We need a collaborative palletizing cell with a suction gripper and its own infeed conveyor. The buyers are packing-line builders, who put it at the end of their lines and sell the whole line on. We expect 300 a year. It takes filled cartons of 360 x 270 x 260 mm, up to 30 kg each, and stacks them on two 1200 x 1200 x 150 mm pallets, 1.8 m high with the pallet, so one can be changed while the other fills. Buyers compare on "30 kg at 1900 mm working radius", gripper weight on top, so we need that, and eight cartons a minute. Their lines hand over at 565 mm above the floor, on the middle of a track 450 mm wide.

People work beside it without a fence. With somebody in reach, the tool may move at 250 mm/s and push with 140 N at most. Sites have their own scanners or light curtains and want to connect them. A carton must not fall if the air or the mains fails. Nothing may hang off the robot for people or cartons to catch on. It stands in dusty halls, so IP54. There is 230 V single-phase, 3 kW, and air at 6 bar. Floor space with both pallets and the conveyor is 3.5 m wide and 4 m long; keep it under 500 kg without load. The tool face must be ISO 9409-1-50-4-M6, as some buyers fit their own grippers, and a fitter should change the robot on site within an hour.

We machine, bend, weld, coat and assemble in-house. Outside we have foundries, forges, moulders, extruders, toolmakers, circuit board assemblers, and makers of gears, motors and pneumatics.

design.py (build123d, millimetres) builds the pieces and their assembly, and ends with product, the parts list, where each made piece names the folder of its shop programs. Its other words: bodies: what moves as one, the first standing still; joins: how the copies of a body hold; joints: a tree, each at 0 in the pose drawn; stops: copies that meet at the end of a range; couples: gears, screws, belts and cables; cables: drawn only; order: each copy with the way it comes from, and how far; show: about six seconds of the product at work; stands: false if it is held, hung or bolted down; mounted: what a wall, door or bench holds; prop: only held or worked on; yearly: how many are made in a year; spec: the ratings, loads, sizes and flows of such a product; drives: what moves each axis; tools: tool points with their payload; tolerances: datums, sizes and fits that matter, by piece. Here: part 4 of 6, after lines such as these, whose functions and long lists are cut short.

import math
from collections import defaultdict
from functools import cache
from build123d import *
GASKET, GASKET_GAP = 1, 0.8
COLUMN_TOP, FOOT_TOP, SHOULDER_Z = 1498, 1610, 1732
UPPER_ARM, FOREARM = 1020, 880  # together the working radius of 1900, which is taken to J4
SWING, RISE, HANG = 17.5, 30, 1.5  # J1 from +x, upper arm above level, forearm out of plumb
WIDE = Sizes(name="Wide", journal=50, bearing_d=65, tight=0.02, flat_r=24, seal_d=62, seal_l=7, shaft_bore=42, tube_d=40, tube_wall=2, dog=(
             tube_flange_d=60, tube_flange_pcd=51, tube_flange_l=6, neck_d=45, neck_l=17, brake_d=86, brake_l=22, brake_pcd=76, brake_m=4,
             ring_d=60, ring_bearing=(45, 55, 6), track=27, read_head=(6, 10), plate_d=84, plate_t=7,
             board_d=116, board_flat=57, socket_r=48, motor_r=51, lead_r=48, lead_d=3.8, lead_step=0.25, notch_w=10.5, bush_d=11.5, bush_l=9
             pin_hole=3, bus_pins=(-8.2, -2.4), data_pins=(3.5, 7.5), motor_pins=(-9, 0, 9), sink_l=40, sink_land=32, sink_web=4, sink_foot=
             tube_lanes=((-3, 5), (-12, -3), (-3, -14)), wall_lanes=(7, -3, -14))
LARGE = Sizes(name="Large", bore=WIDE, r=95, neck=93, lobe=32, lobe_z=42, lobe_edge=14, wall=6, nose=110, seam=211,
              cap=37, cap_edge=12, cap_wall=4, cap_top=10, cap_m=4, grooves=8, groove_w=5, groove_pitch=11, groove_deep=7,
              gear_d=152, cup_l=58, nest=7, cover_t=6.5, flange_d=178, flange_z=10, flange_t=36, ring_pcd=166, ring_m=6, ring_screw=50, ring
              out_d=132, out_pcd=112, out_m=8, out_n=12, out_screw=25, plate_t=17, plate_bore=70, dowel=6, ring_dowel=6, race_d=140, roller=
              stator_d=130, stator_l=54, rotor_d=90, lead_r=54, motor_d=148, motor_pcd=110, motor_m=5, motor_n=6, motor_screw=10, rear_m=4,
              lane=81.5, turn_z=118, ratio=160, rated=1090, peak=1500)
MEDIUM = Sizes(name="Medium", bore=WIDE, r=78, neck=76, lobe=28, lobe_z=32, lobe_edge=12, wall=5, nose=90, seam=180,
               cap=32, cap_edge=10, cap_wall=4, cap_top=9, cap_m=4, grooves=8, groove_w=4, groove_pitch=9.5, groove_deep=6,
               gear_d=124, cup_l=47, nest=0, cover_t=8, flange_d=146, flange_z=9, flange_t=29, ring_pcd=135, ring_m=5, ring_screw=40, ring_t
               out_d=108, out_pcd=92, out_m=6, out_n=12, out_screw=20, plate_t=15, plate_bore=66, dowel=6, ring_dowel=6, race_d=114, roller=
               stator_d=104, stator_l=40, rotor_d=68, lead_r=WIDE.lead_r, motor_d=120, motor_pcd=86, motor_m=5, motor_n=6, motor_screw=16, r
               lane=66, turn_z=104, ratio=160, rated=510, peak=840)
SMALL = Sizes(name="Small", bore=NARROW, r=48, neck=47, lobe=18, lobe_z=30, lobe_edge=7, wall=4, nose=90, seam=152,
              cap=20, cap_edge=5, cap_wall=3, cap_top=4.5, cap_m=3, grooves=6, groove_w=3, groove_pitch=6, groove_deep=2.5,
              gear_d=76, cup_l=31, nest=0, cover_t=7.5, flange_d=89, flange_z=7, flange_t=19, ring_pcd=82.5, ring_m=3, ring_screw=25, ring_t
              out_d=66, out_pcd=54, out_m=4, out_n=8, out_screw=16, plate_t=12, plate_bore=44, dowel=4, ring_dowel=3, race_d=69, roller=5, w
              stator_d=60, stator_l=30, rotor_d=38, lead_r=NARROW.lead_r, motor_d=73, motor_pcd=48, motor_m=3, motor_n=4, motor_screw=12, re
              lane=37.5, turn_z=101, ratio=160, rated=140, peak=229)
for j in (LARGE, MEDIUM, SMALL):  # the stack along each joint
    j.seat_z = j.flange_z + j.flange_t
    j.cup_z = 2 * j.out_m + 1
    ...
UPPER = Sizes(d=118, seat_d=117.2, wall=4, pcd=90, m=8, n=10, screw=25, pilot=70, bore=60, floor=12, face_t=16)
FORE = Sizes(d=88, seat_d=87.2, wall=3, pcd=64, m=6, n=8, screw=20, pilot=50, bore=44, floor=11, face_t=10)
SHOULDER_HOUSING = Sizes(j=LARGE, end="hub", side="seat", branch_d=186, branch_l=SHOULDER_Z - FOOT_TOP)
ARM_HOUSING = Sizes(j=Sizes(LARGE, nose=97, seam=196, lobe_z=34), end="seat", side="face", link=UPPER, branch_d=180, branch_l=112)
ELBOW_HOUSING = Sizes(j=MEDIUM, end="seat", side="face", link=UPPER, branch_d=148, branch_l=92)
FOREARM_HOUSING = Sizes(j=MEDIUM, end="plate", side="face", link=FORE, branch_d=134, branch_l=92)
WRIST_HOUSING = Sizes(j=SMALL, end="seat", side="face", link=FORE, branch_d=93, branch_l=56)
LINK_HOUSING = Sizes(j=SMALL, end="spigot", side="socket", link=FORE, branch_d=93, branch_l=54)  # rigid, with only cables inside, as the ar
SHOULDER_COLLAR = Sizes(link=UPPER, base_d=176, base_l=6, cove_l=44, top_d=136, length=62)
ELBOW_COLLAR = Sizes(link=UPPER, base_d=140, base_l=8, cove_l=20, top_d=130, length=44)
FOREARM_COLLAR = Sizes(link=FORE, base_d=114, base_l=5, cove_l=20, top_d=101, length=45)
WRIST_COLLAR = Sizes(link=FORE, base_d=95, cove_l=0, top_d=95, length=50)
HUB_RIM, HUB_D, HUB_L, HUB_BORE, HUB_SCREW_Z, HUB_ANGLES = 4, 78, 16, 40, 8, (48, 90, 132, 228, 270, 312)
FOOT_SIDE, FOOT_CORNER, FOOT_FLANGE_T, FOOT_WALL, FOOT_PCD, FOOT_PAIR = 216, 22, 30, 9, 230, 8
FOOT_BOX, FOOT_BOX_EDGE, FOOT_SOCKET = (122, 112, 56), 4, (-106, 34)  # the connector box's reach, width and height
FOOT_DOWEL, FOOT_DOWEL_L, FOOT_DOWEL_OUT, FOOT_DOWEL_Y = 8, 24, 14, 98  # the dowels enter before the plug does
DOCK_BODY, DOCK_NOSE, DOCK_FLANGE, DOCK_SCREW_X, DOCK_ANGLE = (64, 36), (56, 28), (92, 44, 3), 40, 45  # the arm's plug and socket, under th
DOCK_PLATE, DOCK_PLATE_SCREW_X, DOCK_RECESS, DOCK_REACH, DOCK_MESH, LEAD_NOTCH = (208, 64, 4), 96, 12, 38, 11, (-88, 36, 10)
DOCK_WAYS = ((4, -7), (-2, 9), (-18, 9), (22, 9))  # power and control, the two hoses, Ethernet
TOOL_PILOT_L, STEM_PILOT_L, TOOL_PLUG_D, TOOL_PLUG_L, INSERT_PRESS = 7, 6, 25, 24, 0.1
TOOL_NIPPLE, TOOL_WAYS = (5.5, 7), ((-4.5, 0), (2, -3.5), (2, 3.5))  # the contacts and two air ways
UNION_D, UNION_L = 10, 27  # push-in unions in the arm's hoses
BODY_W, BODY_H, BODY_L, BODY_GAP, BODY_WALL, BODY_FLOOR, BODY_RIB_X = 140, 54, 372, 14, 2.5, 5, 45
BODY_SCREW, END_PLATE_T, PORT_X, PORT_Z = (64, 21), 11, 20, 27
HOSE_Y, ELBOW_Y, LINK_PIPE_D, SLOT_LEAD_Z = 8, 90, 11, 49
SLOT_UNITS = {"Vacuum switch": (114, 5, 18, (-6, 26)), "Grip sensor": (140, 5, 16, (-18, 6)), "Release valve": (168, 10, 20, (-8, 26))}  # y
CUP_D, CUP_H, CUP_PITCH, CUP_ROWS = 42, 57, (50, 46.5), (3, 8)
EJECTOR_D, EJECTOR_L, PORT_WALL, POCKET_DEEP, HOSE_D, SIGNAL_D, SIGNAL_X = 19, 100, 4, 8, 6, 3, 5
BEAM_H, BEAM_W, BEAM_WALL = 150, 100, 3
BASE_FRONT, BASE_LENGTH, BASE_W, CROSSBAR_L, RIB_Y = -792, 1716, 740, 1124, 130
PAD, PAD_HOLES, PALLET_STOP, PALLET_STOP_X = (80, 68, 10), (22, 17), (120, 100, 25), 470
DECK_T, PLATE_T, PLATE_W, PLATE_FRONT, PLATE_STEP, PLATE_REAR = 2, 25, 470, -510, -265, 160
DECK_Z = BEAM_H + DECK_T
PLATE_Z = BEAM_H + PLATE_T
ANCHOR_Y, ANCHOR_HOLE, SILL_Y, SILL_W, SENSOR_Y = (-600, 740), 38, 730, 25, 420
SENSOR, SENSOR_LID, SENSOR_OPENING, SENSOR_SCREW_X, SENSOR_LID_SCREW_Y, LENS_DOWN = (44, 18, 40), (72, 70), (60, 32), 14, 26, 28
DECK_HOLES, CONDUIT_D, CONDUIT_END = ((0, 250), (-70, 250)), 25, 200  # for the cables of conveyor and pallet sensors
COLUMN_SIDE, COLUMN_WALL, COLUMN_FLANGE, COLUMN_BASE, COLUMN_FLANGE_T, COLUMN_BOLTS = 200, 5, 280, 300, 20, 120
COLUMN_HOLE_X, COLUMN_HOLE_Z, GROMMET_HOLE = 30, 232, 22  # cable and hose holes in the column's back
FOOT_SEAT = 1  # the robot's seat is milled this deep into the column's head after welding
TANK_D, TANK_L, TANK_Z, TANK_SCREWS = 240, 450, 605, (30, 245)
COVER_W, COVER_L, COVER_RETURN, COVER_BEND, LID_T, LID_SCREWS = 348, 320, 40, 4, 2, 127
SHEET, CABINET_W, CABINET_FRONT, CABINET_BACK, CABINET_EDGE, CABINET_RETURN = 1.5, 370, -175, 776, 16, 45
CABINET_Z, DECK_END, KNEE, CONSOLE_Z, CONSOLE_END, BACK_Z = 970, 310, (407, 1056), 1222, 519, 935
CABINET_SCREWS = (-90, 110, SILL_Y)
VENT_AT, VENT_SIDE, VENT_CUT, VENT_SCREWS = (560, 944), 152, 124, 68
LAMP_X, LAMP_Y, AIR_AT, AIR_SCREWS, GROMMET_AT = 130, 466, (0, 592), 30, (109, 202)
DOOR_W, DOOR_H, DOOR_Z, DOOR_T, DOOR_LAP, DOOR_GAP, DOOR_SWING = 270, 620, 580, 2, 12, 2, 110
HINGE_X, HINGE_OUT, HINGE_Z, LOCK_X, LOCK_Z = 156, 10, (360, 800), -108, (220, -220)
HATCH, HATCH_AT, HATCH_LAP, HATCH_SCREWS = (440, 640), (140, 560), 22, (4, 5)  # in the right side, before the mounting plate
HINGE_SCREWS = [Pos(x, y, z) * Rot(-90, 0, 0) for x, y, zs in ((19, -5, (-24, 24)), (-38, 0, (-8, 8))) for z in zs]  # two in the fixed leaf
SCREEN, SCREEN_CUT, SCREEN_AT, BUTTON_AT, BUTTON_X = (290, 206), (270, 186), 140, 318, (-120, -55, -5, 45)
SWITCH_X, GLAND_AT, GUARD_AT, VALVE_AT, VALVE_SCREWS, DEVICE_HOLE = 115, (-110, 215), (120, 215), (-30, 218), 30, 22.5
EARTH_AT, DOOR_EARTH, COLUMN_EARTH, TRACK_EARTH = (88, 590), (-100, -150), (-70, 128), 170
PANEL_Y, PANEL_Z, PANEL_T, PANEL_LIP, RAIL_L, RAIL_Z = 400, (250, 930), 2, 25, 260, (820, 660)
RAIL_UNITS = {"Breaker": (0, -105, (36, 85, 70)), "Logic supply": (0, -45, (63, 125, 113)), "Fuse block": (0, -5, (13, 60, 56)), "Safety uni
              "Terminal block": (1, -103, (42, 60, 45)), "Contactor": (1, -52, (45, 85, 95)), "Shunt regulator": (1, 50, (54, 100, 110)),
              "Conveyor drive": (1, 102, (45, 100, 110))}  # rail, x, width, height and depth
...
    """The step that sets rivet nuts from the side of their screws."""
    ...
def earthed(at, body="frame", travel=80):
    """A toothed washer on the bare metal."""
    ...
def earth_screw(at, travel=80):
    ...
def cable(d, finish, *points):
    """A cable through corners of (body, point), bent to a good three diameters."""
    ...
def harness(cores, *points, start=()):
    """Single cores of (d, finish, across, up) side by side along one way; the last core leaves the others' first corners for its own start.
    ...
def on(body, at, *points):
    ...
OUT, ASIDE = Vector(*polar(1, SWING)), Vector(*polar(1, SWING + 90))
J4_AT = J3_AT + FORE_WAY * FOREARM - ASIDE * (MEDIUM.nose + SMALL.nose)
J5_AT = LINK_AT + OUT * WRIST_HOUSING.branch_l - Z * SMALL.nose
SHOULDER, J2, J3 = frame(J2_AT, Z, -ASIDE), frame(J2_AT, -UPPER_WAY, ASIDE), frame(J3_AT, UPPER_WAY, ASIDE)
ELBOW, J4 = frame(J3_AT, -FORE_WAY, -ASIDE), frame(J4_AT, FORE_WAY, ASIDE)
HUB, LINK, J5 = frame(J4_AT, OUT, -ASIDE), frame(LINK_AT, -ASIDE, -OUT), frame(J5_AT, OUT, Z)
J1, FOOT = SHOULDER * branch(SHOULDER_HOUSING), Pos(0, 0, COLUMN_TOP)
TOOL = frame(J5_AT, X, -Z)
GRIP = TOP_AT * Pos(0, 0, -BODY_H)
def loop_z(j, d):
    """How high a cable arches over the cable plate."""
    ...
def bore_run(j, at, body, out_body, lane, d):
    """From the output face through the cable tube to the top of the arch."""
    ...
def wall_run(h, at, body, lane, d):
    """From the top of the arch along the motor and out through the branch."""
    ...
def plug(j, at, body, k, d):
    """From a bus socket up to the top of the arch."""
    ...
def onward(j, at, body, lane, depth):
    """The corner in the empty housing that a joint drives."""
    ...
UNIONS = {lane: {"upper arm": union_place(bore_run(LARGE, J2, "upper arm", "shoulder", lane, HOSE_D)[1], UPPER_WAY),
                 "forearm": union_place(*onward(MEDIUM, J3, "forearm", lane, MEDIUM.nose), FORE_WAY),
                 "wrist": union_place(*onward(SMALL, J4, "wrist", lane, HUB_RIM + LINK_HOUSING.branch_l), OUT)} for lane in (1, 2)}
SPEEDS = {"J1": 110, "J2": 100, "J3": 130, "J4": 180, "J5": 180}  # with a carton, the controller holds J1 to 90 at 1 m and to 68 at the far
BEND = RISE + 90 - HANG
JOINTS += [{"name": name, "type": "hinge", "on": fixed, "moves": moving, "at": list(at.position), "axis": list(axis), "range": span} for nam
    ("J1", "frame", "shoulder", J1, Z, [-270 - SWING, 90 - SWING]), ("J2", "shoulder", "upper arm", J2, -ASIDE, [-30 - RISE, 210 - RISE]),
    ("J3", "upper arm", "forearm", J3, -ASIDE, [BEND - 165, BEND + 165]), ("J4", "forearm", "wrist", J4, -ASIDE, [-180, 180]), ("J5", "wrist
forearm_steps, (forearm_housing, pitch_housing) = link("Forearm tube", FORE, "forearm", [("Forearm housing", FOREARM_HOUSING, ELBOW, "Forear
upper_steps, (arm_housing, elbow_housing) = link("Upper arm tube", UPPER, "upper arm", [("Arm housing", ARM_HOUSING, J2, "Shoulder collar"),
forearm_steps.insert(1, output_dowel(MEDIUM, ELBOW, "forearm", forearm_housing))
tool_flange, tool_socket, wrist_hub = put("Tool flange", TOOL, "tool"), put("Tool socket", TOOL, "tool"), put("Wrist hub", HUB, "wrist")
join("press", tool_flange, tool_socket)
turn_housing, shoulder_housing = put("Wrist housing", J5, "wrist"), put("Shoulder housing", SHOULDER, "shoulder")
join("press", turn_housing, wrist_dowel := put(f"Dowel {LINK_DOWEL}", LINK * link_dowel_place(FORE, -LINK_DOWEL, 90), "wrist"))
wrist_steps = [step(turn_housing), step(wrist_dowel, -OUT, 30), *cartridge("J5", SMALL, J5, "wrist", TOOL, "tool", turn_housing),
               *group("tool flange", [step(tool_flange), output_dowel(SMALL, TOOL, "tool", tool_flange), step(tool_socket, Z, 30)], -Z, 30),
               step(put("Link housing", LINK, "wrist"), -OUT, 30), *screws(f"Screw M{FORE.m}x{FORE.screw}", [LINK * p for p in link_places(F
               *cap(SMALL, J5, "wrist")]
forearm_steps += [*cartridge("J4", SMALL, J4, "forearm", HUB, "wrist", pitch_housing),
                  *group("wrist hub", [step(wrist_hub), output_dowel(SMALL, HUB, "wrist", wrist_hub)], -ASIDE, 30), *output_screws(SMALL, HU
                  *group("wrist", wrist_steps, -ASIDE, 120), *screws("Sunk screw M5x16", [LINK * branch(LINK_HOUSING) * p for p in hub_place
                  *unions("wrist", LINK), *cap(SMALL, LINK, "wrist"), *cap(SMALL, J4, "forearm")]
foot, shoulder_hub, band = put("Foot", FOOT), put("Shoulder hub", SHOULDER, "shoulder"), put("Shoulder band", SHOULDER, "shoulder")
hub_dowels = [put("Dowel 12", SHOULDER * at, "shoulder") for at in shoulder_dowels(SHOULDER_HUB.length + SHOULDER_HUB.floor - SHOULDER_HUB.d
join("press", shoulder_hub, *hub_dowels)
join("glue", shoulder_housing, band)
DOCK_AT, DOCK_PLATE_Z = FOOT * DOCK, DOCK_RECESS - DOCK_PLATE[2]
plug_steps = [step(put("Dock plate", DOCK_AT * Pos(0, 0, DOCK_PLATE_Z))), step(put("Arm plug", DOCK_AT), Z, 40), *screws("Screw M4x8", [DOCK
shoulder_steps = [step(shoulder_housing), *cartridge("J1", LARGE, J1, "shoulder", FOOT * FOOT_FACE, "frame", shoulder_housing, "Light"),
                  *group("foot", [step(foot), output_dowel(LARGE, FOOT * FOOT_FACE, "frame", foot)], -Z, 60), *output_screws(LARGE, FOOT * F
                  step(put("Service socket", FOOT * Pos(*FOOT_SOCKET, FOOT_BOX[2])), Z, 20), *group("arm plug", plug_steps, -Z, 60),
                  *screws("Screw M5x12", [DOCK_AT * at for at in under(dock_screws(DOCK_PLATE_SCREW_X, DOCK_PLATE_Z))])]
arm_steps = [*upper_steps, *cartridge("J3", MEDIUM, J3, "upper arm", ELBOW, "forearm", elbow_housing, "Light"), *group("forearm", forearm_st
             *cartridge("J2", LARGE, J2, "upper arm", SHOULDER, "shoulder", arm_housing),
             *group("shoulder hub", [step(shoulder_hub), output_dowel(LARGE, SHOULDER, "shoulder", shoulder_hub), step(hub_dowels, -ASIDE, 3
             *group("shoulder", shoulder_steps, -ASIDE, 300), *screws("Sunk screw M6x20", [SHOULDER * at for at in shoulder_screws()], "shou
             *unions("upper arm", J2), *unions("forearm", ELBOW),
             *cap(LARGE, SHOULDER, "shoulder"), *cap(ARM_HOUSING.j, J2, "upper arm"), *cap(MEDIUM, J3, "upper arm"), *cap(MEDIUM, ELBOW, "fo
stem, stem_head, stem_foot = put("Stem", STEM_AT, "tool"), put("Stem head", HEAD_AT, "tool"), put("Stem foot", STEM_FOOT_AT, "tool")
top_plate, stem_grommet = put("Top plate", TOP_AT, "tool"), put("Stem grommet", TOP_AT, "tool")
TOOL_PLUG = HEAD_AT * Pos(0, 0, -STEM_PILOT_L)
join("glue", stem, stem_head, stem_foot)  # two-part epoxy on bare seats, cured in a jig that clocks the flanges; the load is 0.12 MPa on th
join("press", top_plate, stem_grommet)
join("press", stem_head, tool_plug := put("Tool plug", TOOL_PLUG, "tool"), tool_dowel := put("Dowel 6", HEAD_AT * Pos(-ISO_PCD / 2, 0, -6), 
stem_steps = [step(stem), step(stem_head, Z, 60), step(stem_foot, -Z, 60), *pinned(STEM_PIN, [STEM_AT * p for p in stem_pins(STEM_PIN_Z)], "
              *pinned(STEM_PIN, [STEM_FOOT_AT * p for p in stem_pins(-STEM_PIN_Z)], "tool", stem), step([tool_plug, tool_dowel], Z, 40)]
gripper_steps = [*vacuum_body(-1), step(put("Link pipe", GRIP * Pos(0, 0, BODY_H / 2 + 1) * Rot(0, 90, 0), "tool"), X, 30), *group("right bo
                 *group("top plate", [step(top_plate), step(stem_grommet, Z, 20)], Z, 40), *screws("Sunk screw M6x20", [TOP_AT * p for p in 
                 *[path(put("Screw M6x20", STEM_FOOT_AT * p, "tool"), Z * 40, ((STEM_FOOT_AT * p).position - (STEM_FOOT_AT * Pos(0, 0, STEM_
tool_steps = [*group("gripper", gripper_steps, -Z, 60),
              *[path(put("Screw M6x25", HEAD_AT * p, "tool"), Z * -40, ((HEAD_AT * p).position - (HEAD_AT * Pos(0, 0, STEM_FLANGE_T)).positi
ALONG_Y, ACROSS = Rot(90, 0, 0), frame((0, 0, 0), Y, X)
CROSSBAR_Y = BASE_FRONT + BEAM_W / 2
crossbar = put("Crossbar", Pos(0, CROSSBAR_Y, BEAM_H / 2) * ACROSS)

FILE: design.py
beams = [put("Side beam", Pos(side * SIDE_BEAM_X, SIDE_BEAM_Y, BEAM_H / 2) * ALONG_Y) for side in (-1, 1)]
ribs = [put("Rib", Pos(0, y, BEAM_H / 2) * ACROSS) for y in (-RIB_Y, RIB_Y, BASE_REAR - BEAM_W / 2)]
bar_caps = [put("Beam cap", frame((side * (CROSSBAR_L / 2 - BEAM_WALL), CROSSBAR_Y, BEAM_H / 2), Y, X * side)) for side in (-1, 1)]
beam_caps = [put("Beam cap", frame((side * SIDE_BEAM_X, BASE_REAR, BEAM_H / 2), X, Y)) for side in (-1, 1)]
pads = [put("Castor pad", Pos(side * (CROSSBAR_L / 2 - PAD[0] / 2 - BEAM_WALL), BASE_FRONT, PAD[1] / 2 + 2 * BEAM_WALL) * ALONG_Y) for side in (-1, 1)]
pallet_stops = [put("Pallet stop", frame((side * PALLET_STOP_X, BASE_FRONT + BEAM_W, BEAM_H / 2), X, Y)) for side in (-1, 1)]
deck, foot_plate, sill = put("Deck", Pos(0, 0, BEAM_H)), put("Foot plate", Pos(0, 0, BEAM_H)), put("Sill", Pos(0, SILL_Y, DECK_Z + PLATE_T / 2))
join("weld", crossbar, *beams, *bar_caps, *pads, *pallet_stops)
for beam, beam_cap in zip(beams, beam_caps):
    join("weld", beam, *ribs, beam_cap)
join("weld", foot_plate, *ribs[:2])
join("weld", deck, *beams, *ribs, sill)
conduit, plugs = put("Conduit", Pos(0, CONDUIT_END, BEAM_H / 2) * ALONG_Y), [put("Anchor plug", at * Pos(0, 0, DECK_Z)) for at in ANCHORS]
join("glue", conduit, crossbar, *ribs[:2])
join("snap", beams[0], *plugs[:2])
join("snap", beams[1], *plugs[2:])
column, column_base, column_head = put("Column", Pos(0, 0, COLUMN_MID)), put("Column base", Pos(0, 0, PLATE_Z)), put("Column head", Pos(0, 0, COLUMN_TOP + FOOT_SEAT - COLUMN_FLANGE_T))
join("weld", column, column_base, column_head)
foot_pins = [put("Dowel 8", FOOT * at) for at in foot_dowels(FOOT_DOWEL_OUT - FOOT_DOWEL_L)]
join("press", column_head, *foot_pins)
column_grommets, deck_grommets = [put("Column grommet", at) for at in column_holes(COLUMN_HOLE_Z)], [put("Sheet grommet", Pos(*at, DECK_Z)) for at in DECK_HOLES]
join("snap", column, *column_grommets)
join("snap", deck, *deck_grommets)
COLUMN_LUG = Pos(*COLUMN_EARTH, PLATE_Z + COLUMN_FLANGE_T)
sensor_steps = []
for beam, at in zip(beams, SENSORS):
    join("snap", beam, grommet := put("Beam grommet", at * radial(BEAM_W / 2, [180], -LENS_DOWN)[0]))
    hung = [step(put("Sensor lid", at)), step(put("Pallet sensor", at), -Z, 30), *screws("Button screw M4x8", [at * p for p in sensor_screws(DECK_T)])]
    sensor_steps += [path(grommet, way(at, X) * -20, Z * -200), *group(f"sensor in {beam}", hung, Z, 80), *screws("Button screw M4x8", [at * p for p in sensor_lid_screws(DECK_T)])]
base_steps = [step(crossbar), step(beams, Y, 50), step(ribs, Z, 200), step(bar_caps[0], -X, 20), step(bar_caps[1], X, 20), step(beam_caps, Y, 20), step(pads, -Y, 20), step(pallet_stops, Z, 200),
              step(foot_plate, Z, 40), step(deck, Z, 40), step(sill, Z, 40), step(conduit, -Y, CONDUIT_END - BASE_FRONT + 20), step(deck_grommets + plugs, Z, 40), *sensor_steps,
              *group("column", [step(column), step(column_base, -Z, 30), *earth_screw(COLUMN_LUG), step(column_head, Z, 30), step(foot_pins, Z, 30), step(column_grommets, Y, 60)], Z, 50),
              *screws("Screw M16x40", corners(COLUMN_BOLTS, COLUMN_BOLTS, PLATE_Z + COLUMN_FLANGE_T)),
              step(put("Arm socket", DOCK_AT), Z, 60), *screws("Button screw M4x8", [DOCK_AT * at for at in dock_screws(DOCK_SCREW_X, DOCK_FLANGE[2])])]

# ---------------------------------------------------------------- cabinet; TIG corner welds, the mounting plate is plug-welded
# A bead of sealant closes the cabinet's lower edge and the gap round the foot plate; it is left out
SIDES = [frame((x, 0, 0), Y, X) for x in (-CABINET_W / 2, INSIDE_X)]
sides, top, front = [put(name, at) for name, at in zip(("Cabinet side", "Hatch side"), SIDES)], put("Cabinet top", Location()), put("Cabinet front", Location())
back, panel = put("Cabinet back", BACK), put("Mounting plate", Location())
for side in sides:
    join("weld", side, top, front, back, panel)
VENTS = [frame((side * CABINET_W / 2, *VENT_AT), Y * side, X * side) for side in (-1, 1)]
SCREEN_FRAME, (GLAND, GUARD) = SLOPE * Pos(0, SCREEN_AT, 0), (BACK * Pos(-x, z, 0) for x, z in (GLAND_AT, GUARD_AT))
HATCH_FRAME = frame((CABINET_W / 2, *HATCH_AT), Y, X)
left, right = (clinched(side, 3, [at * p for p in corners(VENT_SCREWS, VENT_SCREWS)], SHEET) for side, at in zip(sides, VENTS))
right += clinched(sides[1], 4, [HATCH_FRAME * p for p in hatch_screws(0)], SHEET)[1:]
cabinet_steps = [*left, *group("mounting plate", clinched(panel, 4, PANEL_HOLES, PANEL_T), X, 400), *group("top", clinched(top, 3, [SCREEN_FRAME * p for p in screen_screws(0)], SHEET), X, 400),
                 *group("back", clinched(back, 4, [at * p for at in HINGES for p in HINGE_SCREWS[:2]], HINGE_OUT - 5 + DOOR_T), Y, 30), *group("right side", right, X, 30), step(front, -Y, 80)]
for row, z in enumerate(RAIL_Z):
    rail = put("Mounting rail", PANEL * Pos(0, z, 0))
    units = [put(name, PANEL * Pos(-x - k * (size[0] + 5), z, 0)) for name, (at, x, size) in RAIL_UNITS.items() if at == row for k in range(2 if name == "Contactor" else 1)]
    join("snap", rail, *units)
    cabinet_steps += [step(rail, Y, 400), *screws("Screw M4x8", [PANEL * Pos(0, z, 0) * p for p in rail_screws(1)], travel=400), step(units, Y, 400)]
for name, (x, z, size) in PANEL_UNITS.items():
    cabinet_steps += [step(put(name, PANEL * Pos(-x, z, 0)), Y, 400), *screws("Screw M4x8", [PANEL * Pos(-x, z, 0) * p for p in ear_screws(size, 2)], travel=400)]
cabinet_steps += earth_screw(PANEL * Pos(*EARTH_AT, 0), 400)
cabinet_steps += [step(put("Touch screen", SCREEN_FRAME), way(SLOPE), 60), *screws("Button screw M3x10", [SCREEN_FRAME * p for p in screen_screws(5)])]
for name, at, wall in [*[("Lamp", at, SHEET) for at in LAMPS], *zip(("Stop button", "Push button", "Push button", "Release button", "Main switch"), DEVICES, [SHEET] * 5), ("Gland", GLAND, DOOR_T), ("Guard socket", GUARD, DOOR_T)]:
    parts, nut = [put(name, at)] + ([put("Lamp dome", at)] if name == "Lamp" else []), put("Panel nut", at * Pos(0, 0, -wall - 5))
    inside = (at * Pos(0, 0, -50)).position
    cabinet_steps += [step(parts, way(at), 60), path(nut, way(at) * -45, Vector(-inside.X, 680 - inside.Y, 0) if name != "Lamp" else Z * -200, *([Y * 220] if name == "Lamp" else []), Z * -1100)]
for name, at in zip(("Vent", "Filter fan"), VENTS):
    cabinet_steps += [step(put(name, at), way(at), 60), *screws("Screw M3x10", [at * p for p in corners(VENT_SCREWS, VENT_SCREWS, 4)])]
front_grommet = put("Front grommet", Pos(GROMMET_AT[0], CABINET_FRONT, GROMMET_AT[1]) * ALONG_Y)
join("snap", front, front_grommet)
air = {kind: step(put(f"Air {kind}", AIR * at), way(AIR * at), 20) for kind, at in AIR_PORTS.items()}
air_steps = [step(put("Air unit", AIR)), *(air[kind] for kind in ("filter", "oiler", "gauge", "inlet", "outlet")), step(put("Air drain", AIR * AIR_PORTS["filter"] * Pos(0, 0, BOWL_L)), -Z, 20)]
cabinet_steps += [step(front_grommet, -Y, 20), riveted(front, AIR_NUTS), *group("air unit", air_steps, -Y, 30), *screws("Screw M5x12", [at * Pos(0, 0, 3) for at in AIR_NUTS]), air["knob"], air["dome"],
                  path(put("Valve block", VALVES), Y * -20, Z * 200, Y * 150), *screws("Screw M5x12", [BACK * at for at in VALVE_HOLES])]
DOOR = BACK * Pos(0, DOOR_Z, DOOR_GAP)
door, door_seal = put("Door", DOOR, "door"), put("Door seal", DOOR, "door")
join("glue", door, door_seal)
door_nuts = clinched(door, 4, [at * p for at in HINGES for p in HINGE_SCREWS[2:]], HINGE_OUT - DOOR_GAP, "door")
DOOR_LUG = DOOR * Pos(*DOOR_EARTH, 0) * FLIP
DOOR_CLIP, SIDE_CLIP = DOOR_LUG * Pos(0, 42, 0), frame((INSIDE_X, 640, 300), Z, -X)
join("glue", door, door_clip := put("Cable clip", DOOR_CLIP, "door"))
join("glue", sides[1], side_clip := put("Cable clip", SIDE_CLIP))
cabinet_steps.append(path(side_clip, X * -120, Y * 250))
join("press", door, stud := put("Earth stud", DOOR_LUG, "door"))
door_steps = group("door", [*door_nuts, step(stud, Y, 20), step([door_seal, door_clip], -Y, 20), *earthed(DOOR_LUG, "door"), *screws("Earth nut", [DOOR_LUG * Pos(0, 0, 1.6)], "door")], Y, 60)
for at in HINGES:
    door_steps += [step([put("Hinge", at), put("Hinge leaf", at, "door")], Y, 30), *screws("Screw M4x12", [at * p for p in HINGE_SCREWS[:2]]), *screws("Screw M4x12", [at * p for p in HINGE_SCREWS[2:]], "door")]
LOCKS = dict(zip(("upper lock", "lower lock"), (DOOR * Pos(-LOCK_X, z, 0) for z in LOCK_Z)))
JOINTS.append({"name": "door", "type": "hinge", "on": "frame", "moves": "door", "at": list(HINGES[0].position), "axis": [0, 0, -1], "range": [0, DOOR_SWING], "after": dict.fromkeys(LOCKS, 90)})
STOPS.append({"joint": "door", "at": DOOR_SWING, "between": ["Hinge leaf-1", "Hinge-1"]})

for name, at in LOCKS.items():
    lock = [put("Lock", at, "door"), put("Lock cam", at, name + " cam")]
    inside = [put("Lock nut", at * Pos(0, 0, -4), "door"), lock[1], put("Button screw M5x10", at * LOCK_END, name + " cam")]
    door_steps += [step([lock[0], put("Lock insert", at, name + " cam")], Y, 40), *[path(copy, Y * -50, Z * -900) for copy in inside]]
    JOINTS.append({"name": name, "type": "hinge", "on": "door", "moves": name + " cam", "at": list(at.position), "axis": [0, 1, 0], "range": [0, 90], "holds_by": [lock[1], back]})
    STOPS += [{"joint": name, "at": angle, "between": lock[::-1]} for angle in (0, 90)]
cover, lid = put("Column cover", Pos(0, 0, COVER_Z)), put("Cover lid", Pos(0, 0, LID_Z))
cover_back, cover_seal = put("Cover back", Pos(0, 0, COVER_Z) * Rot(0, 0, 180)), put("Cover seal", Pos(0, 0, CABINET_Z))
join("glue", top, cover_seal)
join("weld", cover, cover_back, lid)
stand_steps = [*group("cabinet", cabinet_steps + door_steps, Z, 1400), *screws("Button screw M6x12", cabinet_screw_places(CABINET_W / 2, CABINET_SCREWS), travel=400),
               path(put("Air receiver", TANK), Y * 10, X * 400), *[path(put("Screw M6x8", TANK * at), Y * 15, X * 400) for at in corners(*TANK_SCREWS, 3)],
               step(cover_seal, Z, 560), step(put("Lid gasket", FOOT * Pos(0, 0, FOOT_SEAT)), Z, 20),
               *group("cover", [step(cover), step(cover_back, Y, 30), step(lid, Z, 20)], Z, 560), *screws("Button screw M5x10", corners(LID_SCREWS, LID_SCREWS, LID_Z + LID_T))]

# ---------------------------------------------------------------- conveyor; MIG fillet welds
LEGS = [(side * LEG_X, y) for side in (-1, 1) for y in LEG_Y]
legs, leg_plates = [put("Leg", Pos(*at, TRACK_UNDER - LEG_L / 2)) for at in LEGS], [put("Leg plate", Pos(*at, LEG_Z)) for at in LEGS]
braces = [put("Long brace", Pos(side * LEG_X, sum(LEG_Y) / 2, BRACE_Z) * ALONG_Y) for side in (-1, 1)]
cross_braces = [put("Cross brace", Pos(0, y, BRACE_Z) * ACROSS) for y in LEG_Y]
DUCT_Z = BRACE_Z + (BRACE + DUCT) / 2
duct = put("Cable duct", Pos(0, sum(LEG_Y) / 2, DUCT_Z) * ALONG_Y)
idle_rail, drive_rail = put("Idle rail", Pos(-LEG_X, TRACK_MID, TRACK_Z - TRACK_RAIL[1] / 2) * ALONG_Y), put("Drive rail", Pos(0, TRACK_MID, 0))
rail_caps = [put("Rail cap", frame((-LEG_X, y, TRACK_Z - TRACK_RAIL[1] / 2), X, Y * side)) for y, side in ((TRACK_START, 1), (TRACK_END, -1))]
channel_cap = put("Channel cap", frame(((TRACK_W / 2 + DRIVE_RAIL_X) / 2, TRACK_START, TRACK_Z - TRACK_RAIL[1] / 2), X, Y))
drive_box, box_cap = put("Drive box", Pos(BOX_X, BOX_Y, BOX_Z) * ALONG_Y), put("Box cap", frame((BOX_X, TRACK_END + DRIVE_BOX[2], BOX_Z), X, Y))
motor_plate, sensor_bar = put("Motor plate", Pos(0, TRACK_END, 0) * ALONG_Y), put("Sensor bar", Pos(0, EYE_Y, EYE_Z - EYE_BAR[1]))
TRACK_LUG = Pos(TRACK_EARTH, EYE_Y, EYE_Z) * Rot(0, 0, -90)
join("weld", sensor_bar, idle_rail, drive_rail)
end_stop = put("End stop", Pos(0, TRACK_START + END_STOP[1], ROLLER_Z + ROLLER_D / 2 + END_STOP_RISE - END_STOP[0] / 2) * ALONG_Y)  # the rollers drive each carton square against it
join("weld", end_stop, rail_caps[0], channel_cap)
for k, leg in enumerate(legs):
    join("weld", leg, leg_plates[k], braces[k // 2], cross_braces[k % 2], (idle_rail, drive_rail)[k // 2])
join("weld", duct, *cross_braces)
join("weld", idle_rail, *rail_caps)
join("weld", drive_rail, channel_cap, drive_box, motor_plate)
join("weld", drive_box, box_cap, motor_plate)
conveyor_steps = [step(drive_rail), step(drive_box, -Z, 30), step(box_cap, -Z, 200), step(motor_plate, -Y, 20), step(channel_cap, Y, 20), step(legs[2:], -Z, 30), step(braces[1], -X, 80),
                  step(cross_braces, -X, 30), step(legs[:2], -X, 30), step(braces[0], -X, 80), step(duct, Z, 500), step(idle_rail, Z, 120), step(rail_caps[0], Y, 20), step(rail_caps[1], -Y, 20),
                  step(sensor_bar, Z, 120), step(end_stop, Y, 20), step(leg_plates, -Z, 30), *screws("Carton sensor", [Pos(0, EYE_Y, EYE_Z)]), *earth_screw(TRACK_LUG)]
for k, at in enumerate(LEGS):
    conveyor_steps += group(f"foot {k + 1}", [step([put("Levelling foot", Pos(*at, 0)), put("Foot sole", Pos(*at, 0))]), step(put("Foot nut", Pos(*at, LEG_Z - 8)), Z, 60)], -Z, 80)
bracket, bracket_foot = put("Motor bracket", MOTOR), put("Bracket foot", Pos(0, MOTOR_FACE, 0) * ALONG_Y)
hood, hood_cap = put("Sprocket cover", MOTOR), put("Sprocket cap", MOTOR * Pos(0, 0, HOOD_W))
join("weld", bracket, bracket_foot)
join("weld", hood, hood_cap)
gearmotor, sprocket = [put("Gearmotor", MOTOR), put("Motor shaft", MOTOR, "conveyor")], put("Motor sprocket", MOTOR, "conveyor")
conveyor_steps += [*group("motor bracket", [step(bracket_foot), step(bracket, -Y, 30)], -Y, 30), *screws("Screw M6x12", [Pos(x, MOTOR_FACE - TRACK_PLATE_T, z) * ALONG_Y for x, z in BRACKET_SCREWS], travel=150),
                   step(gearmotor, -X, 60), *screws("Button screw M6x20", [MOTOR * at for at in circle(MOTOR_PCD, 4, BRACKET_T)]),
                   path(put("Shaft key", MOTOR * KEY_SEAT, "conveyor"), Y * 10, X * 80), step(sprocket, X, 60), *screws("Sprocket screw", [MOTOR * at for at in SPROCKET_SCREW], "conveyor")]
JOINTS.append({"name": "conveyor", "type": "hinge", "on": "frame", "moves": "conveyor", "at": list(MOTOR.position), "axis": [-1, 0, 0]})
DRIVES.append({"joint": "conveyor", "by": gearmotor, "rated": 12, "peak": 24, "speed": 690, "brake": False})  # 115 rpm, 18 m a minute
# The gearmotor drives the second roller, and each roller the next. The first and the last run free: so nothing draws a finger in at the end stop, and two driven rollers still lie under the carton there
chains, driver, wheel, last = [], "conveyor", sprocket, MOTOR.position
for k in range(ROLLERS):
    name, at = f"roller {k + 1}", Pos(0, ROLLER_Y[-1 - k], ROLLER_Z) * ALONG_X
    roller = [put("Roller", at, name), put("Roller axle", at)]
    JOINTS.append({"name": name, "type": "hinge", "on": "frame", "moves": name, "at": list(at.position), "axis": [-1, 0, 0]})
    conveyor_steps.append(step(roller, Z, 80))
    if 0 < k < ROLLERS - 1:
        a, b = (Vector(CHAIN_X[k % 2], p.Y, p.Z) for p in (last, at.position))
        chains.append(put("Chain" if chains else "Motor chain", frame((a + b) / 2, (b - a).normalized(), X)))
        COUPLES.append({"follows": name, "drive": driver, "between": [roller[0], wheel], "belt": chains[-1]})
        driver, wheel, last = name, roller[0], at.position
TRACK = Pos(0, TRACK_MID, 0)
chain_cover = put("Chain cover", TRACK)
conveyor_steps += [*screws("Button screw M8x16", [TRACK * p for p in axle_screws(DRIVE_RAIL_X)]), *[step(chain, in_place="opened") for chain in chains],
                   *group("sprocket cover", [step(hood), step(hood_cap, X, 20)], X, 80), *screws("Button screw M4x8", [MOTOR * at for at in hood_screws(HOOD_HALF + SHEET)]),
                   riveted(drive_rail, [TRACK * p for p in cover_screws(DRIVE_RAIL_X)]), step(chain_cover, Z, 60),
                   *screws("Button screw M5x10", [TRACK * p for p in cover_screws(DRIVE_RAIL_X + TRACK_WALL + 0.1)]),
                   *[riveted(sheet, [Pos(side * GUIDE_SCREW_X, y, TRACK_Z) for y in TRACK_SCREW_Y]) for sheet, side in ((idle_rail, -1), (chain_cover, 1))],
                   step([put("Guide", TRACK * Pos(0, 0, TRACK_Z) * Rot(0, 0, angle)) for angle in (0, 180)], Z, 30),
                   *screws("Button screw M5x10", [Pos(side * GUIDE_SCREW_X, y, TRACK_Z + TRACK_WALL) for side in (-1, 1) for y in TRACK_SCREW_Y])]

# ---------------------------------------------------------------- pallets with two crossed layers; two cartons of each upper layer are still to come
load_steps, pallets = [], []
for side, x0, missing in zip((-1, 1), STACK_X, ((0, 1), (2, 3))):
    pallets.append(put("Pallet", Pos(side * (WORK_W - PALLET) / 2, PALLET_Y + PALLET / 2, 0)))
    lower = {(a, b): put("Carton", Pos(x0 + (a + 0.5) * CARTON[0], STACK_Y + (b + 0.5) * CARTON[1], PALLET_H)) for a in range(3) for b in range(4)}
    upper = {(a, b): put("Carton", Pos(x0 + (a + 0.5) * CARTON[1], STACK_Y + (b + 0.5) * CARTON[0], PALLET_H + CARTON[2]) * Rot(0, 0, 90)) for a in range(4) for b in range(3) if b or a not in missing}
    JOINS += [[carton, pallets[-1], "rests"] for carton in lower.values()]
    JOINS += [[carton, below, "rests"] for (a, b), carton in upper.items() for (c, d), below in lower.items()
              if 3 * a < 4 * c + 4 and 4 * c < 3 * a + 3 and 4 * b < 3 * d + 3 and 3 * d < 4 * b + 4]
    load_steps += group(f"load {side}", [step(pallets[-1]), step(list(lower.values()), Z, 50), step(list(upper.values()), Z, 50)], X * side, 400)

foot_steps = [path(put("Screw M12x35", FOOT * at), Z * 55, Vector(at.position.X, at.position.Y) * 4) for at in foot_bolts(FOOT_FLANGE_T - 13)]
hatch_steps = [step(put("Hatch gasket", HATCH_FRAME), X, 20), step(put("Hatch", HATCH_FRAME * Pos(0, 0, GASKET_GAP)), X, 20),
               *screws("Button screw M4x8", [HATCH_FRAME * at for at in hatch_screws(GASKET_GAP + DOOR_T)])]
ORDER = [*base_steps, *stand_steps, *group("arm", arm_steps, Z, 700), *foot_steps, *tool_steps, *hatch_steps,
         *group("conveyor", conveyor_steps, -Y, 300), *load_steps]


# ================================================================ cables and hoses
# Rails: 230 V 13 A from the mains cord, through terminal block, main switch and breaker, to both supplies and the conveyor's inverter. 24 V 10 A from the logic supply.
#   Motor rail: 48 V from the drive supply, which is set to limit at 42 A, through two contactors in series and the brake chopper, to the five bridges and nothing else.
#     A resistor across the second contactor charges the boards' capacitors; the safety unit closes that contactor 0.6 s after the first, and opens both together.
#   Logic line: 48 V, fused 2 A, tapped ahead of the contactors. It feeds the boards' processors and encoders and the gripper, and stays on in a stop.
#   Safe line: 48 V, fused 2 A, tapped ahead of the contactors, through two force-guided contacts of the safety unit. It alone feeds the brake coils and the gate drivers;
#     nothing leads from the motor rail into it, so a sinking arm can't keep its own brakes open.
# The chopper takes 3980 W (52 V on 0.68 ohm, 76 A); J1 and J2, stopping together from full speed over the far pallet corner, return 3570 W at first and 0.9 kJ in all.
# Earth: wires of their own run from the terminal block to the earth terminals of both supplies and the inverter, and to a screw or stud on the mounting plate, the door, the column and the conveyor.
#   The gearmotor's cable has an earth core, from the inverter's second earth terminal.
# Arm: two single ETFE cores (10 mm2 to J3; 2.5 mm2 beyond, behind a 20 A fuse in the plug) and a control cable of 4 x 0.25 mm2 (logic line, safe line, CAN) run from board to board.
#   They, the hoses and the service socket's lead enter by the docking plug under the foot.
#   All are tied at each cable plate and wind round each other from there to the next bend or plug; J5's full turn takes up 2 mm of the arch. The sleeves are left out
#   Each board feeds its motor and its brake by plugged leads. The head under it reads the motor's ring, the head on top the output's ring; a ferroelectric memory keeps the count of turns.
#   Loose cores take logic line and CAN from J5's spare bus socket to the tool socket. Each vacuum switch hangs on them, reads its grip sensor and drives its release valve.
# Each board has a second processor that reads the output encoder and the phase currents, reports them to the safety unit, and can cut gate supply and brake by itself.
# Safety unit in: stop button (two channels), reset and release buttons, the contactors' mirror contacts, the brake resistor's thermal switch, both processors of each joint,
#   and the guard socket, for the site's scanner or light curtain and further stop buttons. It watches position, speed and force: the full speeds need a guard that reports the cell empty,
#   and otherwise the tool is held to 250 mm/s and 140 N. Out: both contactors, the safe line, the inverter's safe torque off, and the stop request to the controller.
#   A stop has 0.5 s to ramp down; then the motor rail and the safe line are cut. With the release button held, the safe line alone comes on, and the brake chosen on the screen lets go in steps.
# Controller: screen, start button, lamps, fan, valves, pressure switch, carton sensor, pallet sensors, service socket, and the arm's bus by way of the safety unit.
# Air: air unit, non-return valve, receiver, two normally open valves, two hoses through column, docking plug, joints and tool socket to the ejectors.
#   If one hose, valve or ejector fails, that ejector's flaps shut and the other holds both chambers.
#   Without power the air flows on and the carton stays held. If the air fails, the pressure switch reports it and the receiver feeds the ejectors for 12.9 s, in which the carton is set down.
#   At 250 mm/s the controller then shuts one of the two valves, and the other ejector has air for 25.7 s.
#   A carton counts as gripped while there is 0.3 bar of vacuum and both grip sensors see its lid at the cups' height.
#   To let it go, both valves shut and the release valves, which are closed without power, air the chambers in 0.6 s.
TRUNK_D, WRIST_CABLE_D, LOW_RUN = 7, 5, 206  # the diameters by which the two harnesses arch
TRUNK = ((5, "red rubber", -2.55, -1.2), (5, "black rubber", 2.55, -1.2), (4, "light grey rubber", 0, 2.6))
WRIST_CORES = ((2.8, "red rubber", -1.45, -1.7), (2.8, "black rubber", 1.45, -1.7), (4, "light grey rubber", 0, 1.4))
FLOOR_RUN, CHANNEL_X, WIRING_Y, ROW_RUNS = COLUMN_HOLE_Z, 160, PANEL_Y + 20, (912, 735, 592)


def up_column(lane, x, z=FLOOR_RUN):
    """Through a grommet in the column's back, and up to the docking socket."""
    spot = (DOCK_AT * Pos(*DOCK_WAYS[lane], -DOCK_REACH)).position
    return on("frame", Location(), (x, COLUMN_SIDE / 2 + 70, z), (x, COLUMN_SIDE / 2 - 25, z), (spot.X, spot.Y, z), spot)


def off_dock(lane):
    """From the docking plug to just under J1's cable tube."""
    return on("frame", DOCK_AT, *[(*DOCK_WAYS[lane], DOCK_REACH + more) for more in (0, 12)]) + on("frame", J1, (*WIDE.tube_lanes[lane], -12))


def union_end(lane, body, side):
    """A hose's end in a union; the hose that leaves runs straight on for a little."""
    return on(body, UNIONS[lane][body], (0, 0, 0.5 * side), *[(0, 0, UNION_L - 5)] * (side > 0 and body != "upper arm"))


def over_shoulder(lane, d):
    high, corner = ((J2 * Pos(*WIDE.tube_lanes[lane], -depth)).position for depth in (58, 16))
    return [("shoulder", Vector(high.X, high.Y, FOOT_TOP + loop_z(LARGE, d))), ("shoulder", corner)]


def terminal(name, dx=0, top=True, dy=0, run=0):
    """From a unit's terminal to the wiring run beside its row."""
    if name in PANEL_UNITS:
        (x, z, size), lane = PANEL_UNITS[name], ROW_RUNS[2] if top else 270
    else:
        row, x, size = RAIL_UNITS[name]
        z, lane = RAIL_Z[row], ROW_RUNS[row + (not top)]
    return [(x + dx, WIRING_Y + dy, z + size[1] / 2 * (1 if top else -1)), (x + dx, WIRING_Y + dy, lane + run)]


def wire(d, finish, start, end, side=0):
    """Between two terminals; from row to row by the channel on that side."""
    via = [(side * CHANNEL_X, *p[-1][1:]) for p in (start, end)] if side else []
    cable(d, finish, *on("frame", Location(), *start, *via, *end[::-1]))


def behind(at, depth):
    """From a device's back straight into the cabinet."""
    return [tuple((at * Pos(0, 0, -depth - more)).position) for more in (0, 30)]


def lug_end(at):
    """A ring terminal's barrel, and the straight bit of wire behind it."""
    return [tuple((at * Pos(0, y, 3.1)).position) for y in (16, 34)]


def sensor_lead(at, side):
    """A slack loop in the side beam, then through its grommet and up through the deck."""
    x, y = DECK_HOLES[1][0] + side * 3, DECK_HOLES[1][1]
    slack = [(0, 0, -SENSOR[2]), (0, 0, -120), (0, 90, -120), (0, 90, -LENS_DOWN), (-30, 90, -LENS_DOWN), (-30, 0, -LENS_DOWN)]
    return [*(tuple((at * Pos(*p)).position) for p in slack), (x, SENSOR_Y, BEAM_H - LENS_DOWN), (x, y, BEAM_H - LENS_DOWN), (x, y, 215)]


GREY, DARK, BLUE, RED, GREEN = "light grey rubber", "black rubber", "blue plastic", "red rubber", "#7ab51d plastic"

for lane, side in ((1, 1), (2, -1)):
    cable(HOSE_D, BLUE, *on("frame", VALVES, *[(8 * side, FLOOR_RUN - VALVE_AT[1], z) for z in (24, 80)]), *up_column(lane, -COLUMN_HOLE_X + 3.2 * side))
    cable(HOSE_D, BLUE, *off_dock(lane), *bore_run(LARGE, J1, "shoulder", "frame", lane, HOSE_D), *over_shoulder(lane, HOSE_D),
          *bore_run(LARGE, J2, "upper arm", "shoulder", lane, HOSE_D), *union_end(lane, "upper arm", -1))
    cable(HOSE_D, BLUE, *union_end(lane, "upper arm", 1), *wall_run(ARM_HOUSING, J2, "upper arm", lane, HOSE_D), *wall_run(ELBOW_HOUSING, J3, "upper arm", lane, HOSE_D)[::-1],
          *bore_run(MEDIUM, J3, "upper arm", "forearm", lane, HOSE_D)[::-1], *onward(MEDIUM, J3, "forearm", lane, MEDIUM.nose), *union_end(lane, "forearm", -1))
    cable(HOSE_D, BLUE, *union_end(lane, "forearm", 1), *wall_run(WRIST_HOUSING, J4, "forearm", lane, HOSE_D)[::-1], *bore_run(SMALL, J4, "forearm", "wrist", lane, HOSE_D)[::-1],
          *onward(SMALL, J4, "wrist", lane, HUB_RIM + LINK_HOUSING.branch_l), *union_end(lane, "wrist", -1))
    cable(HOSE_D, BLUE, *union_end(lane, "wrist", 1), *wall_run(WRIST_HOUSING, J5, "wrist", lane, HOSE_D)[1::-1], bore_run(SMALL, J5, "wrist", "tool", lane, HOSE_D)[1], *on("tool", TOOL, (*TOOL_WAYS[lane], 0.5)))
    body, port_z = GRIP * Pos(side * BODY_X, 0, 0) * Rot(0, 0, 90 - 90 * side), BODY_H / 2 + 1
    cable(HOSE_D, BLUE, *on("tool", TOOL_PLUG, (*TOOL_WAYS[lane], TOOL_PLUG_L)), *on("tool", body, (-BODY_X, HOSE_Y, BODY_H + 60), (-BODY_X, HOSE_Y, port_z), (-BODY_X, ELBOW_Y - 16, port_z)))
    cable(HOSE_D, BLUE, *on("tool", body, (11 - BODY_W / 2, ELBOW_Y, port_z), (-PORT_X, ELBOW_Y, port_z), (-PORT_X, ELBOW_Y - 45, PORT_Z), (PORT_X, ELBOW_Y - 45, PORT_Z),
                            (PORT_X, side * (EJECTOR_L - BODY_L / 2 - GASKET_GAP), PORT_Z)))
    (switch_y, _, switch_w, _), (eye_y, _, _, (_, eye_top)), (valve_y, _, valve_w, _) = SLOT_UNITS.values()
    cable(SIGNAL_D, DARK, *on("tool", TOOL_PLUG, (TOOL_WAYS[0][0] - 1.6 + 1.6 * side, 0, TOOL_PLUG_L)),
          *on("tool", body, (SIGNAL_X - BODY_X, 0, BODY_H + 60), (SIGNAL_X - BODY_X, 0, BODY_H - 11), (3 - BODY_X, switch_y - switch_w / 2, SLOT_LEAD_Z)))
    cable(SIGNAL_D, DARK, *on("tool", body, (3 - BODY_X, switch_y + switch_w / 2, SLOT_LEAD_Z), (3 - BODY_X, eye_y, SLOT_LEAD_Z), (3 - BODY_X, eye_y, port_z + eye_top)))
    cable(SIGNAL_D, DARK, *on("tool", body, (-2 - BODY_X, switch_y + switch_w / 2, SLOT_LEAD_Z), (-2 - BODY_X, valve_y - valve_w / 2, SLOT_LEAD_Z)))
cable(SIGNAL_D, DARK, *plug(SMALL, J5, "wrist", 1, SIGNAL_D), bore_run(SMALL, J5, "wrist", "tool", 0, SIGNAL_D)[1], *on("tool", TOOL, (*TOOL_WAYS[0], 0.5)))
TANK_PORTS = [(x, COLUMN_SIDE / 2 + TANK_D / 2 + 6 + dy, TANK_Z - TANK_L / 2 - 30) for x, dy in ((-8, -18), (-8, 18), (9, 0))]  # inlet, outlet and pressure switch
cable(8, BLUE, *on("frame", AIR, (AIR_OUT, 0, -8), (AIR_OUT, 0, -45)),
      *on("frame", Location(), (AIR_OUT, CABINET_FRONT + 45, 400), (-CHANNEL_X, CABINET_FRONT + 45, 400), (-CHANNEL_X, CABINET_FRONT + 45, 290), (-CHANNEL_X, TANK_PORTS[0][1], 290), (*TANK_PORTS[0][:2], 290), TANK_PORTS[0]))
cable(8, BLUE, *on("frame", Location(), TANK_PORTS[1], (*TANK_PORTS[1][:2], 290), (VALVE_AT[0], 290, 290), (VALVE_AT[0], 340, VALVE_AT[1] - 22)), *on("frame", VALVES, (0, -22, 24)))

chopper, safety = terminal("Shunt regulator", 8, False, 14), terminal("Safety unit", 45, False, 24)
harness(TRUNK, *on("frame", Location(), chopper[0], (*chopper[0][:2], 578), (CHANNEL_X, chopper[0][1], 578), (CHANNEL_X, chopper[0][1], FLOOR_RUN), (CHANNEL_X, COLUMN_SIDE / 2 + 70, FLOOR_RUN)),
        *up_column(0, COLUMN_HOLE_X), start=on("frame", Location(), *safety, (CHANNEL_X, *safety[1][1:])))
cable(4, GREY, *on("frame", FOOT, (*FOOT_SOCKET, FOOT_BOX[2] - 8), (*FOOT_SOCKET, 5), (-55, FOOT_SOCKET[1], 5), (-55, FOOT_SOCKET[1], DOCK_REACH + 16)),
      *on("frame", DOCK_AT, (*DOCK_WAYS[3], DOCK_REACH + 16), (*DOCK_WAYS[3], DOCK_REACH)))
harness(TRUNK, *off_dock(0), *bore_run(LARGE, J1, "shoulder", "frame", 0, TRUNK_D), *plug(LARGE, J1, "shoulder", 1, TRUNK_D)[::-1])
harness(TRUNK, *plug(LARGE, J1, "shoulder", 0, TRUNK_D), *over_shoulder(0, TRUNK_D), *bore_run(LARGE, J2, "upper arm", "shoulder", 0, TRUNK_D), *plug(LARGE, J2, "upper arm", 1, TRUNK_D)[::-1])
harness(TRUNK, *plug(LARGE, J2, "upper arm", 0, TRUNK_D), *wall_run(ARM_HOUSING, J2, "upper arm", 0, TRUNK_D),
        *wall_run(ELBOW_HOUSING, J3, "upper arm", 0, TRUNK_D)[::-1], *plug(MEDIUM, J3, "upper arm", 0, TRUNK_D)[::-1])
for j, at, body, depth, far, far_body in ((MEDIUM, J3, "upper arm", MEDIUM.nose, J4, "forearm"), (SMALL, J4, "forearm", HUB_RIM + LINK_HOUSING.branch_l, J5, "wrist")):
    harness(WRIST_CORES, *plug(j, at, body, 1, WRIST_CABLE_D), *bore_run(j, at, body, far_body, 0, WRIST_CABLE_D)[::-1], *onward(j, at, far_body, 0, depth),
            *wall_run(WRIST_HOUSING, far, far_body, 0, WRIST_CABLE_D)[::-1], *plug(SMALL, far, far_body, 0, WRIST_CABLE_D)[::-1])

inlet = terminal("Terminal block", 0, False)
wire(10, DARK, [(GLAND_AT[0], CABINET_BACK + 90, GLAND_AT[1]), (GLAND_AT[0], CABINET_BACK - 70, GLAND_AT[1]), (-CHANNEL_X, 600, GLAND_AT[1]), (-CHANNEL_X, WIRING_Y, GLAND_AT[1]), (-CHANNEL_X, WIRING_Y, 560)],
     [inlet[0], (*inlet[0][:2], 605)])
wire(4, GREEN, terminal("Terminal block", -EARTH_AT[0] - RAIL_UNITS["Terminal block"][1], False, -13)[:1], lug_end(PANEL * Pos(*EARTH_AT, 0))[:1])
wire(4, GREEN, terminal("Terminal block", 15, False, 9)[:1], terminal("Drive supply", -6, True, 9)[:1])
wire(4, GREEN, terminal("Terminal block", 2, True, -9, -2), terminal("Logic supply", -27, False, -9, -2))
wire(4, GREEN, terminal("Terminal block", 14, True, -11, -10), terminal("Conveyor drive", 18, True, -11, -10))
switch = DEVICES[4]
wire(6, DARK, terminal("Terminal block", -10) + [(-CHANNEL_X, WIRING_Y, ROW_RUNS[1]), (-CHANNEL_X, WIRING_Y, ROW_RUNS[0]), (-CHANNEL_X, 560, ROW_RUNS[0])], behind(switch * Pos(-4, 0, 0), 40))
wire(6, DARK, terminal("Breaker"), behind(switch * Pos(4, 0, 0), 40))
wire(6, DARK, terminal("Breaker", -9, False, 20, 8), terminal("Drive supply", -22, True, 50, -8), -1)
wire(5, DARK, terminal("Breaker", 0, False, 8, 10), terminal("Logic supply", -20, False, 8, 4))
wire(5, DARK, terminal("Breaker", 10, False, 30), terminal("Conveyor drive", 10, True, 30))
wire(7, RED, terminal("Drive supply", -18, True, 36), terminal("Contactor", 0, False, 36))
wire(7, RED, terminal("Contactor", 0, True, 44, -6), terminal("Contactor", 50, True, 44, -6))
wire(7, RED, terminal("Contactor", 44, False, 44), terminal("Shunt regulator", -10, False, 44, -5))
start, end = terminal("Precharge resistor", 3, True, -4)[0], terminal("Contactor", 46, True, -4, -16)
wire(3, RED, [start, (*start[:2], end[1][2])], end)
wire(3, RED, terminal("Precharge resistor", -3, True, -8, 6), terminal("Contactor", 40, False, -8, 6))
wire(7, DARK, terminal("Drive supply", 25, True, 80, -12), terminal("Shunt regulator", 0, False, 52, -12))
wire(6, RED, terminal("Shunt regulator", 21, False, 6, -4), terminal("Brake resistor", 22, True, 6, -4))
wire(6, DARK, terminal("Shunt regulator", 14, False, -3, -12), terminal("Brake resistor", 12, True, -3, -12))
wire(4, GREY, terminal("Logic supply", 5, False, 14, 6), terminal("Safety unit", -45, False, 14, 6))
wire(4, GREY, terminal("Logic supply", 20, False, 58, 4), terminal("Controller", 25, True, 90, -20), 1)
for k in (0, 1):
    wire(3, GREY, terminal("Safety unit", -30 + 10 * k, False, 4 - 8 * k, -8), terminal("Contactor", 12 + 50 * k, True, 4 - 8 * k, -8))
    wire(4, GREY, terminal("Safety unit", -30 + 20 * k), behind(DEVICES[k], 40))
wire(3, GREY, terminal("Safety unit", 0, False, 0, -4), terminal("Conveyor drive", -8, True, 0, -4))
wire(3, RED, terminal("Drive supply", -30, True, 22, -22), terminal("Fuse block", 0, False, 22, -8), -1)
wire(3, RED, terminal("Fuse block", 0, True, 0, -10), terminal("Safety unit", -42, True, 0, -10))
wire(4, GREY, terminal("Controller", -20, True, 66, -28), terminal("Safety unit", 30, False, 50, 8), 1)
wire(3, GREY, terminal("Brake resistor", -10, True, -8, -16), terminal("Safety unit", 15, False, -8, 8), 1)
wire(4, GREY, terminal("Safety unit", 20), behind(DEVICES[3], 40))
wire(5, GREY, terminal("Safety unit", 50, False, 55, -10) + [(CHANNEL_X - 12, WIRING_Y + 55, ROW_RUNS[1] - 10), (CHANNEL_X - 12, WIRING_Y + 55, GUARD_AT[1])], behind(GUARD, 40))
wire(3, GREY, terminal("Controller", 20, True, 26, 6), terminal("Conveyor drive", -12, False, 26, 6))
for k, end in enumerate([behind(DEVICES[2], 40), behind(SCREEN_FRAME, 38), *[behind(at, 40) for at in LAMPS], behind(VENTS[1], 45)]):
    x, y, z = terminal("Controller", -24 + 10 * k, True, 125)[0]
    wire(4, GREY, [(x, y, z), (x, y, ROW_RUNS[0] - 10)], end)
for k, end in enumerate([
        [tuple((VALVES * Pos(80, 14, z)).position) for z in (24, 70)], [TANK_PORTS[2], (*TANK_PORTS[2][:2], 270), (TANK_PORTS[2][0], 320, 270), (TANK_PORTS[2][0], 350, 215)],
        [tuple(at.position) for _, at in up_column(3, -COLUMN_HOLE_X, FLOOR_RUN - 5)[::-1]],
        *[sensor_lead(at, side) for at, side in zip(SENSORS, (-1, 1))]]):
    x, y, z = terminal("Controller", -28 + 11 * k, False, 10)[0]
    wire(4, GREY, [(x, y, z), (x, y, 215)], end)


def to_conveyor(dx, dy):
    """Down through the deck, and through the conduit to the conveyor's end."""
    x, y, z = DECK_HOLES[0][0] + dx, DECK_HOLES[0][1] + dy, BEAM_H / 2 - dy
    return [(x, y + 90, LOW_RUN), (x, y, LOW_RUN), (x, y, z), (x, BASE_FRONT - 45 + dy, z), (x, BASE_FRONT - 45 + dy, DUCT_Z - 10)]


def up_leg(dx):
    """Up the inside of the first leg."""
    return [(TRACK_W / 2 - 3, LEG_Y[0] + 15 + dx, DUCT_Z + 10), (TRACK_W / 2 - 3, LEG_Y[0] + 15 + dx, TRACK_UNDER - 20)]


def earth_lane(dy):
    """From the earth terminals down the left channel."""
    start = terminal("Terminal block", -14, False, dy)[0]
    return [start, (*start[:2], 600), (15 - CHANNEL_X, start[1], 600)]


start = terminal("Conveyor drive", 12, False, 44)[0]
wire(7, GREY, [start, (*start[:2], 585), (CHANNEL_X + 10, start[1], 585), (CHANNEL_X + 10, start[1], LOW_RUN), *to_conveyor(3.8, 0), (3.8, -2400, DUCT_Z - 10), (200, -2400, DUCT_Z - 10), (200, -2400, MOTOR_Z)],
     [(200, MOTOR_Y + MOTOR_D / 2, MOTOR_Z)])
start = terminal("Controller", 26, False, 10)[0]
wire(4, GREY, [start, (*start[:2], LOW_RUN), *to_conveyor(-4, 2.5), *up_leg(0)], [(0, EYE_Y, EYE_Z - EYE_BAR[1]), (0, EYE_Y, TRACK_UNDER - 8)])
lane = earth_lane(0)
wire(4, GREEN, [*lane, (*lane[-1][:2], LOW_RUN), *to_conveyor(-4, -2.5), *up_leg(6), (TRACK_W / 2 - 8, EYE_Y - 40, EYE_Z + 3.1), (TRACK_W / 2 - 8, EYE_Y - 14, EYE_Z + 3.1)], lug_end(TRACK_LUG))
lane = earth_lane(-8)
wire(4, GREEN, [*lane, (*lane[-1][:2], LOW_RUN)], lug_end(COLUMN_LUG))
lane = earth_lane(8)
cable(4, GREEN, *on("frame", Location(), *lane, (lane[-1][0], 600, 600), (INSIDE_X - 3.1, 600, 300), (INSIDE_X - 3.1, 675, 300), (60, 690, 280)),
      *on("door", DOOR_LUG, (0, 130, 30), (0, 75, 3.1), (0, 16, 3.1)))

# ================================================================ one palletizing cycle
def pose(x, y, z, turn=0):
    """The joint values that put the cups' middle at x, y, z, level, and turned so far from square."""
    aside = (J5_AT - Z * J5_AT.Z).dot(ASIDE)
    out = math.sqrt(x * x + y * y - aside * aside)
    swing = math.degrees(math.atan2(y, x) - math.atan2(aside, out)) - SWING
    u, w = out - (J5_AT - J4_AT).dot(OUT), z + J4_AT.Z - (GRIP.position.Z - CUP_H) - SHOULDER_Z
    span = math.hypot(u, w)
    rise = math.degrees(math.atan2(w, u) + math.acos((UPPER_ARM**2 + span**2 - FOREARM**2) / (2 * UPPER_ARM * span))) - RISE
    fold = BEND - 180 + math.degrees(math.acos((UPPER_ARM**2 + FOREARM**2 - span**2) / (2 * UPPER_ARM * FOREARM)))
    return {name: round(value, 1) for name, value in zip(SPEEDS, (swing, rise, fold, -rise - fold, turn - swing))}


PICK = (0, TRACK_START - CARTON[0] / 2, ROLLER_Z + ROLLER_D / 2 + CARTON[2])  # against the end stop; the packing line delivers the cartons on the track's middle
DROP = (STACK_X[1] + 2.5 * CARTON[1], STACK_Y + CARTON[0] / 2, PALLET_H + 2 * CARTON[2] + 5)
SHOW = [{"move": {**pose(*PICK[:2], PICK[2] + 330), "conveyor": 900}, "seconds": 1.4}, {"move": pose(*PICK), "seconds": 0.7}, {"move": pose(*PICK[:2], PICK[2] + 330), "seconds": 0.7},
        {"move": {**pose(*DROP[:2], DROP[2] + 420, 180), "conveyor": 1800}, "seconds": 1.4}, {"move": pose(*DROP, 180), "seconds": 0.8},
        {"move": pose(DROP[0], DROP[1], 2100, 180), "seconds": 1.4}, {"move": dict.fromkeys(SPEEDS, 0), "seconds": 1.3}]

if __name__ == "__main__":
    assembly = Compound(children=[
        *[at * make_housing(SHOULDER_HOUSING) for at in PLACES["Shoulder housing"]],  # Shoulder housing
        *[at * make_housing(ARM_HOUSING) for at in PLACES["Arm housing"]],  # Arm housing
        *[at * make_housing(ELBOW_HOUSING) for at in PLACES["Elbow housing"]],  # Elbow housing
        *[at * make_housing(FOREARM_HOUSING) for at in PLACES["Forearm housing"]],  # Forearm housing
        *[at * make_housing(WRIST_HOUSING) for at in PLACES["Wrist housing"]],  # Wrist housing
        *[at * make_housing(LINK_HOUSING) for at in PLACES["Link housing"]],  # Link housing
        *[at * make_foot() for at in PLACES["Foot"]],  # Foot
        *[at * make_collar(SHOULDER_COLLAR) for at in PLACES["Shoulder collar"]],  # Shoulder collar
        *[at * make_collar(ELBOW_COLLAR) for at in PLACES["Elbow collar"]],  # Elbow collar
        *[at * make_collar(FOREARM_COLLAR) for at in PLACES["Forearm collar"]],  # Forearm collar
        *[at * make_collar(WRIST_COLLAR) for at in PLACES["Wrist collar"]],  # Wrist collar
        *[at * make_link_tube(UPPER) for at in PLACES["Upper arm tube"]],  # Upper arm tube
        *[at * make_link_tube(FORE) for at in PLACES["Forearm tube"]],  # Forearm tube
        *[at * make_shoulder_hub() for at in PLACES["Shoulder hub"]],  # Shoulder hub
        *[at * make_shoulder_band() for at in PLACES["Shoulder band"]],  # Shoulder band
        *[at * make_wrist_hub() for at in PLACES["Wrist hub"]],  # Wrist hub
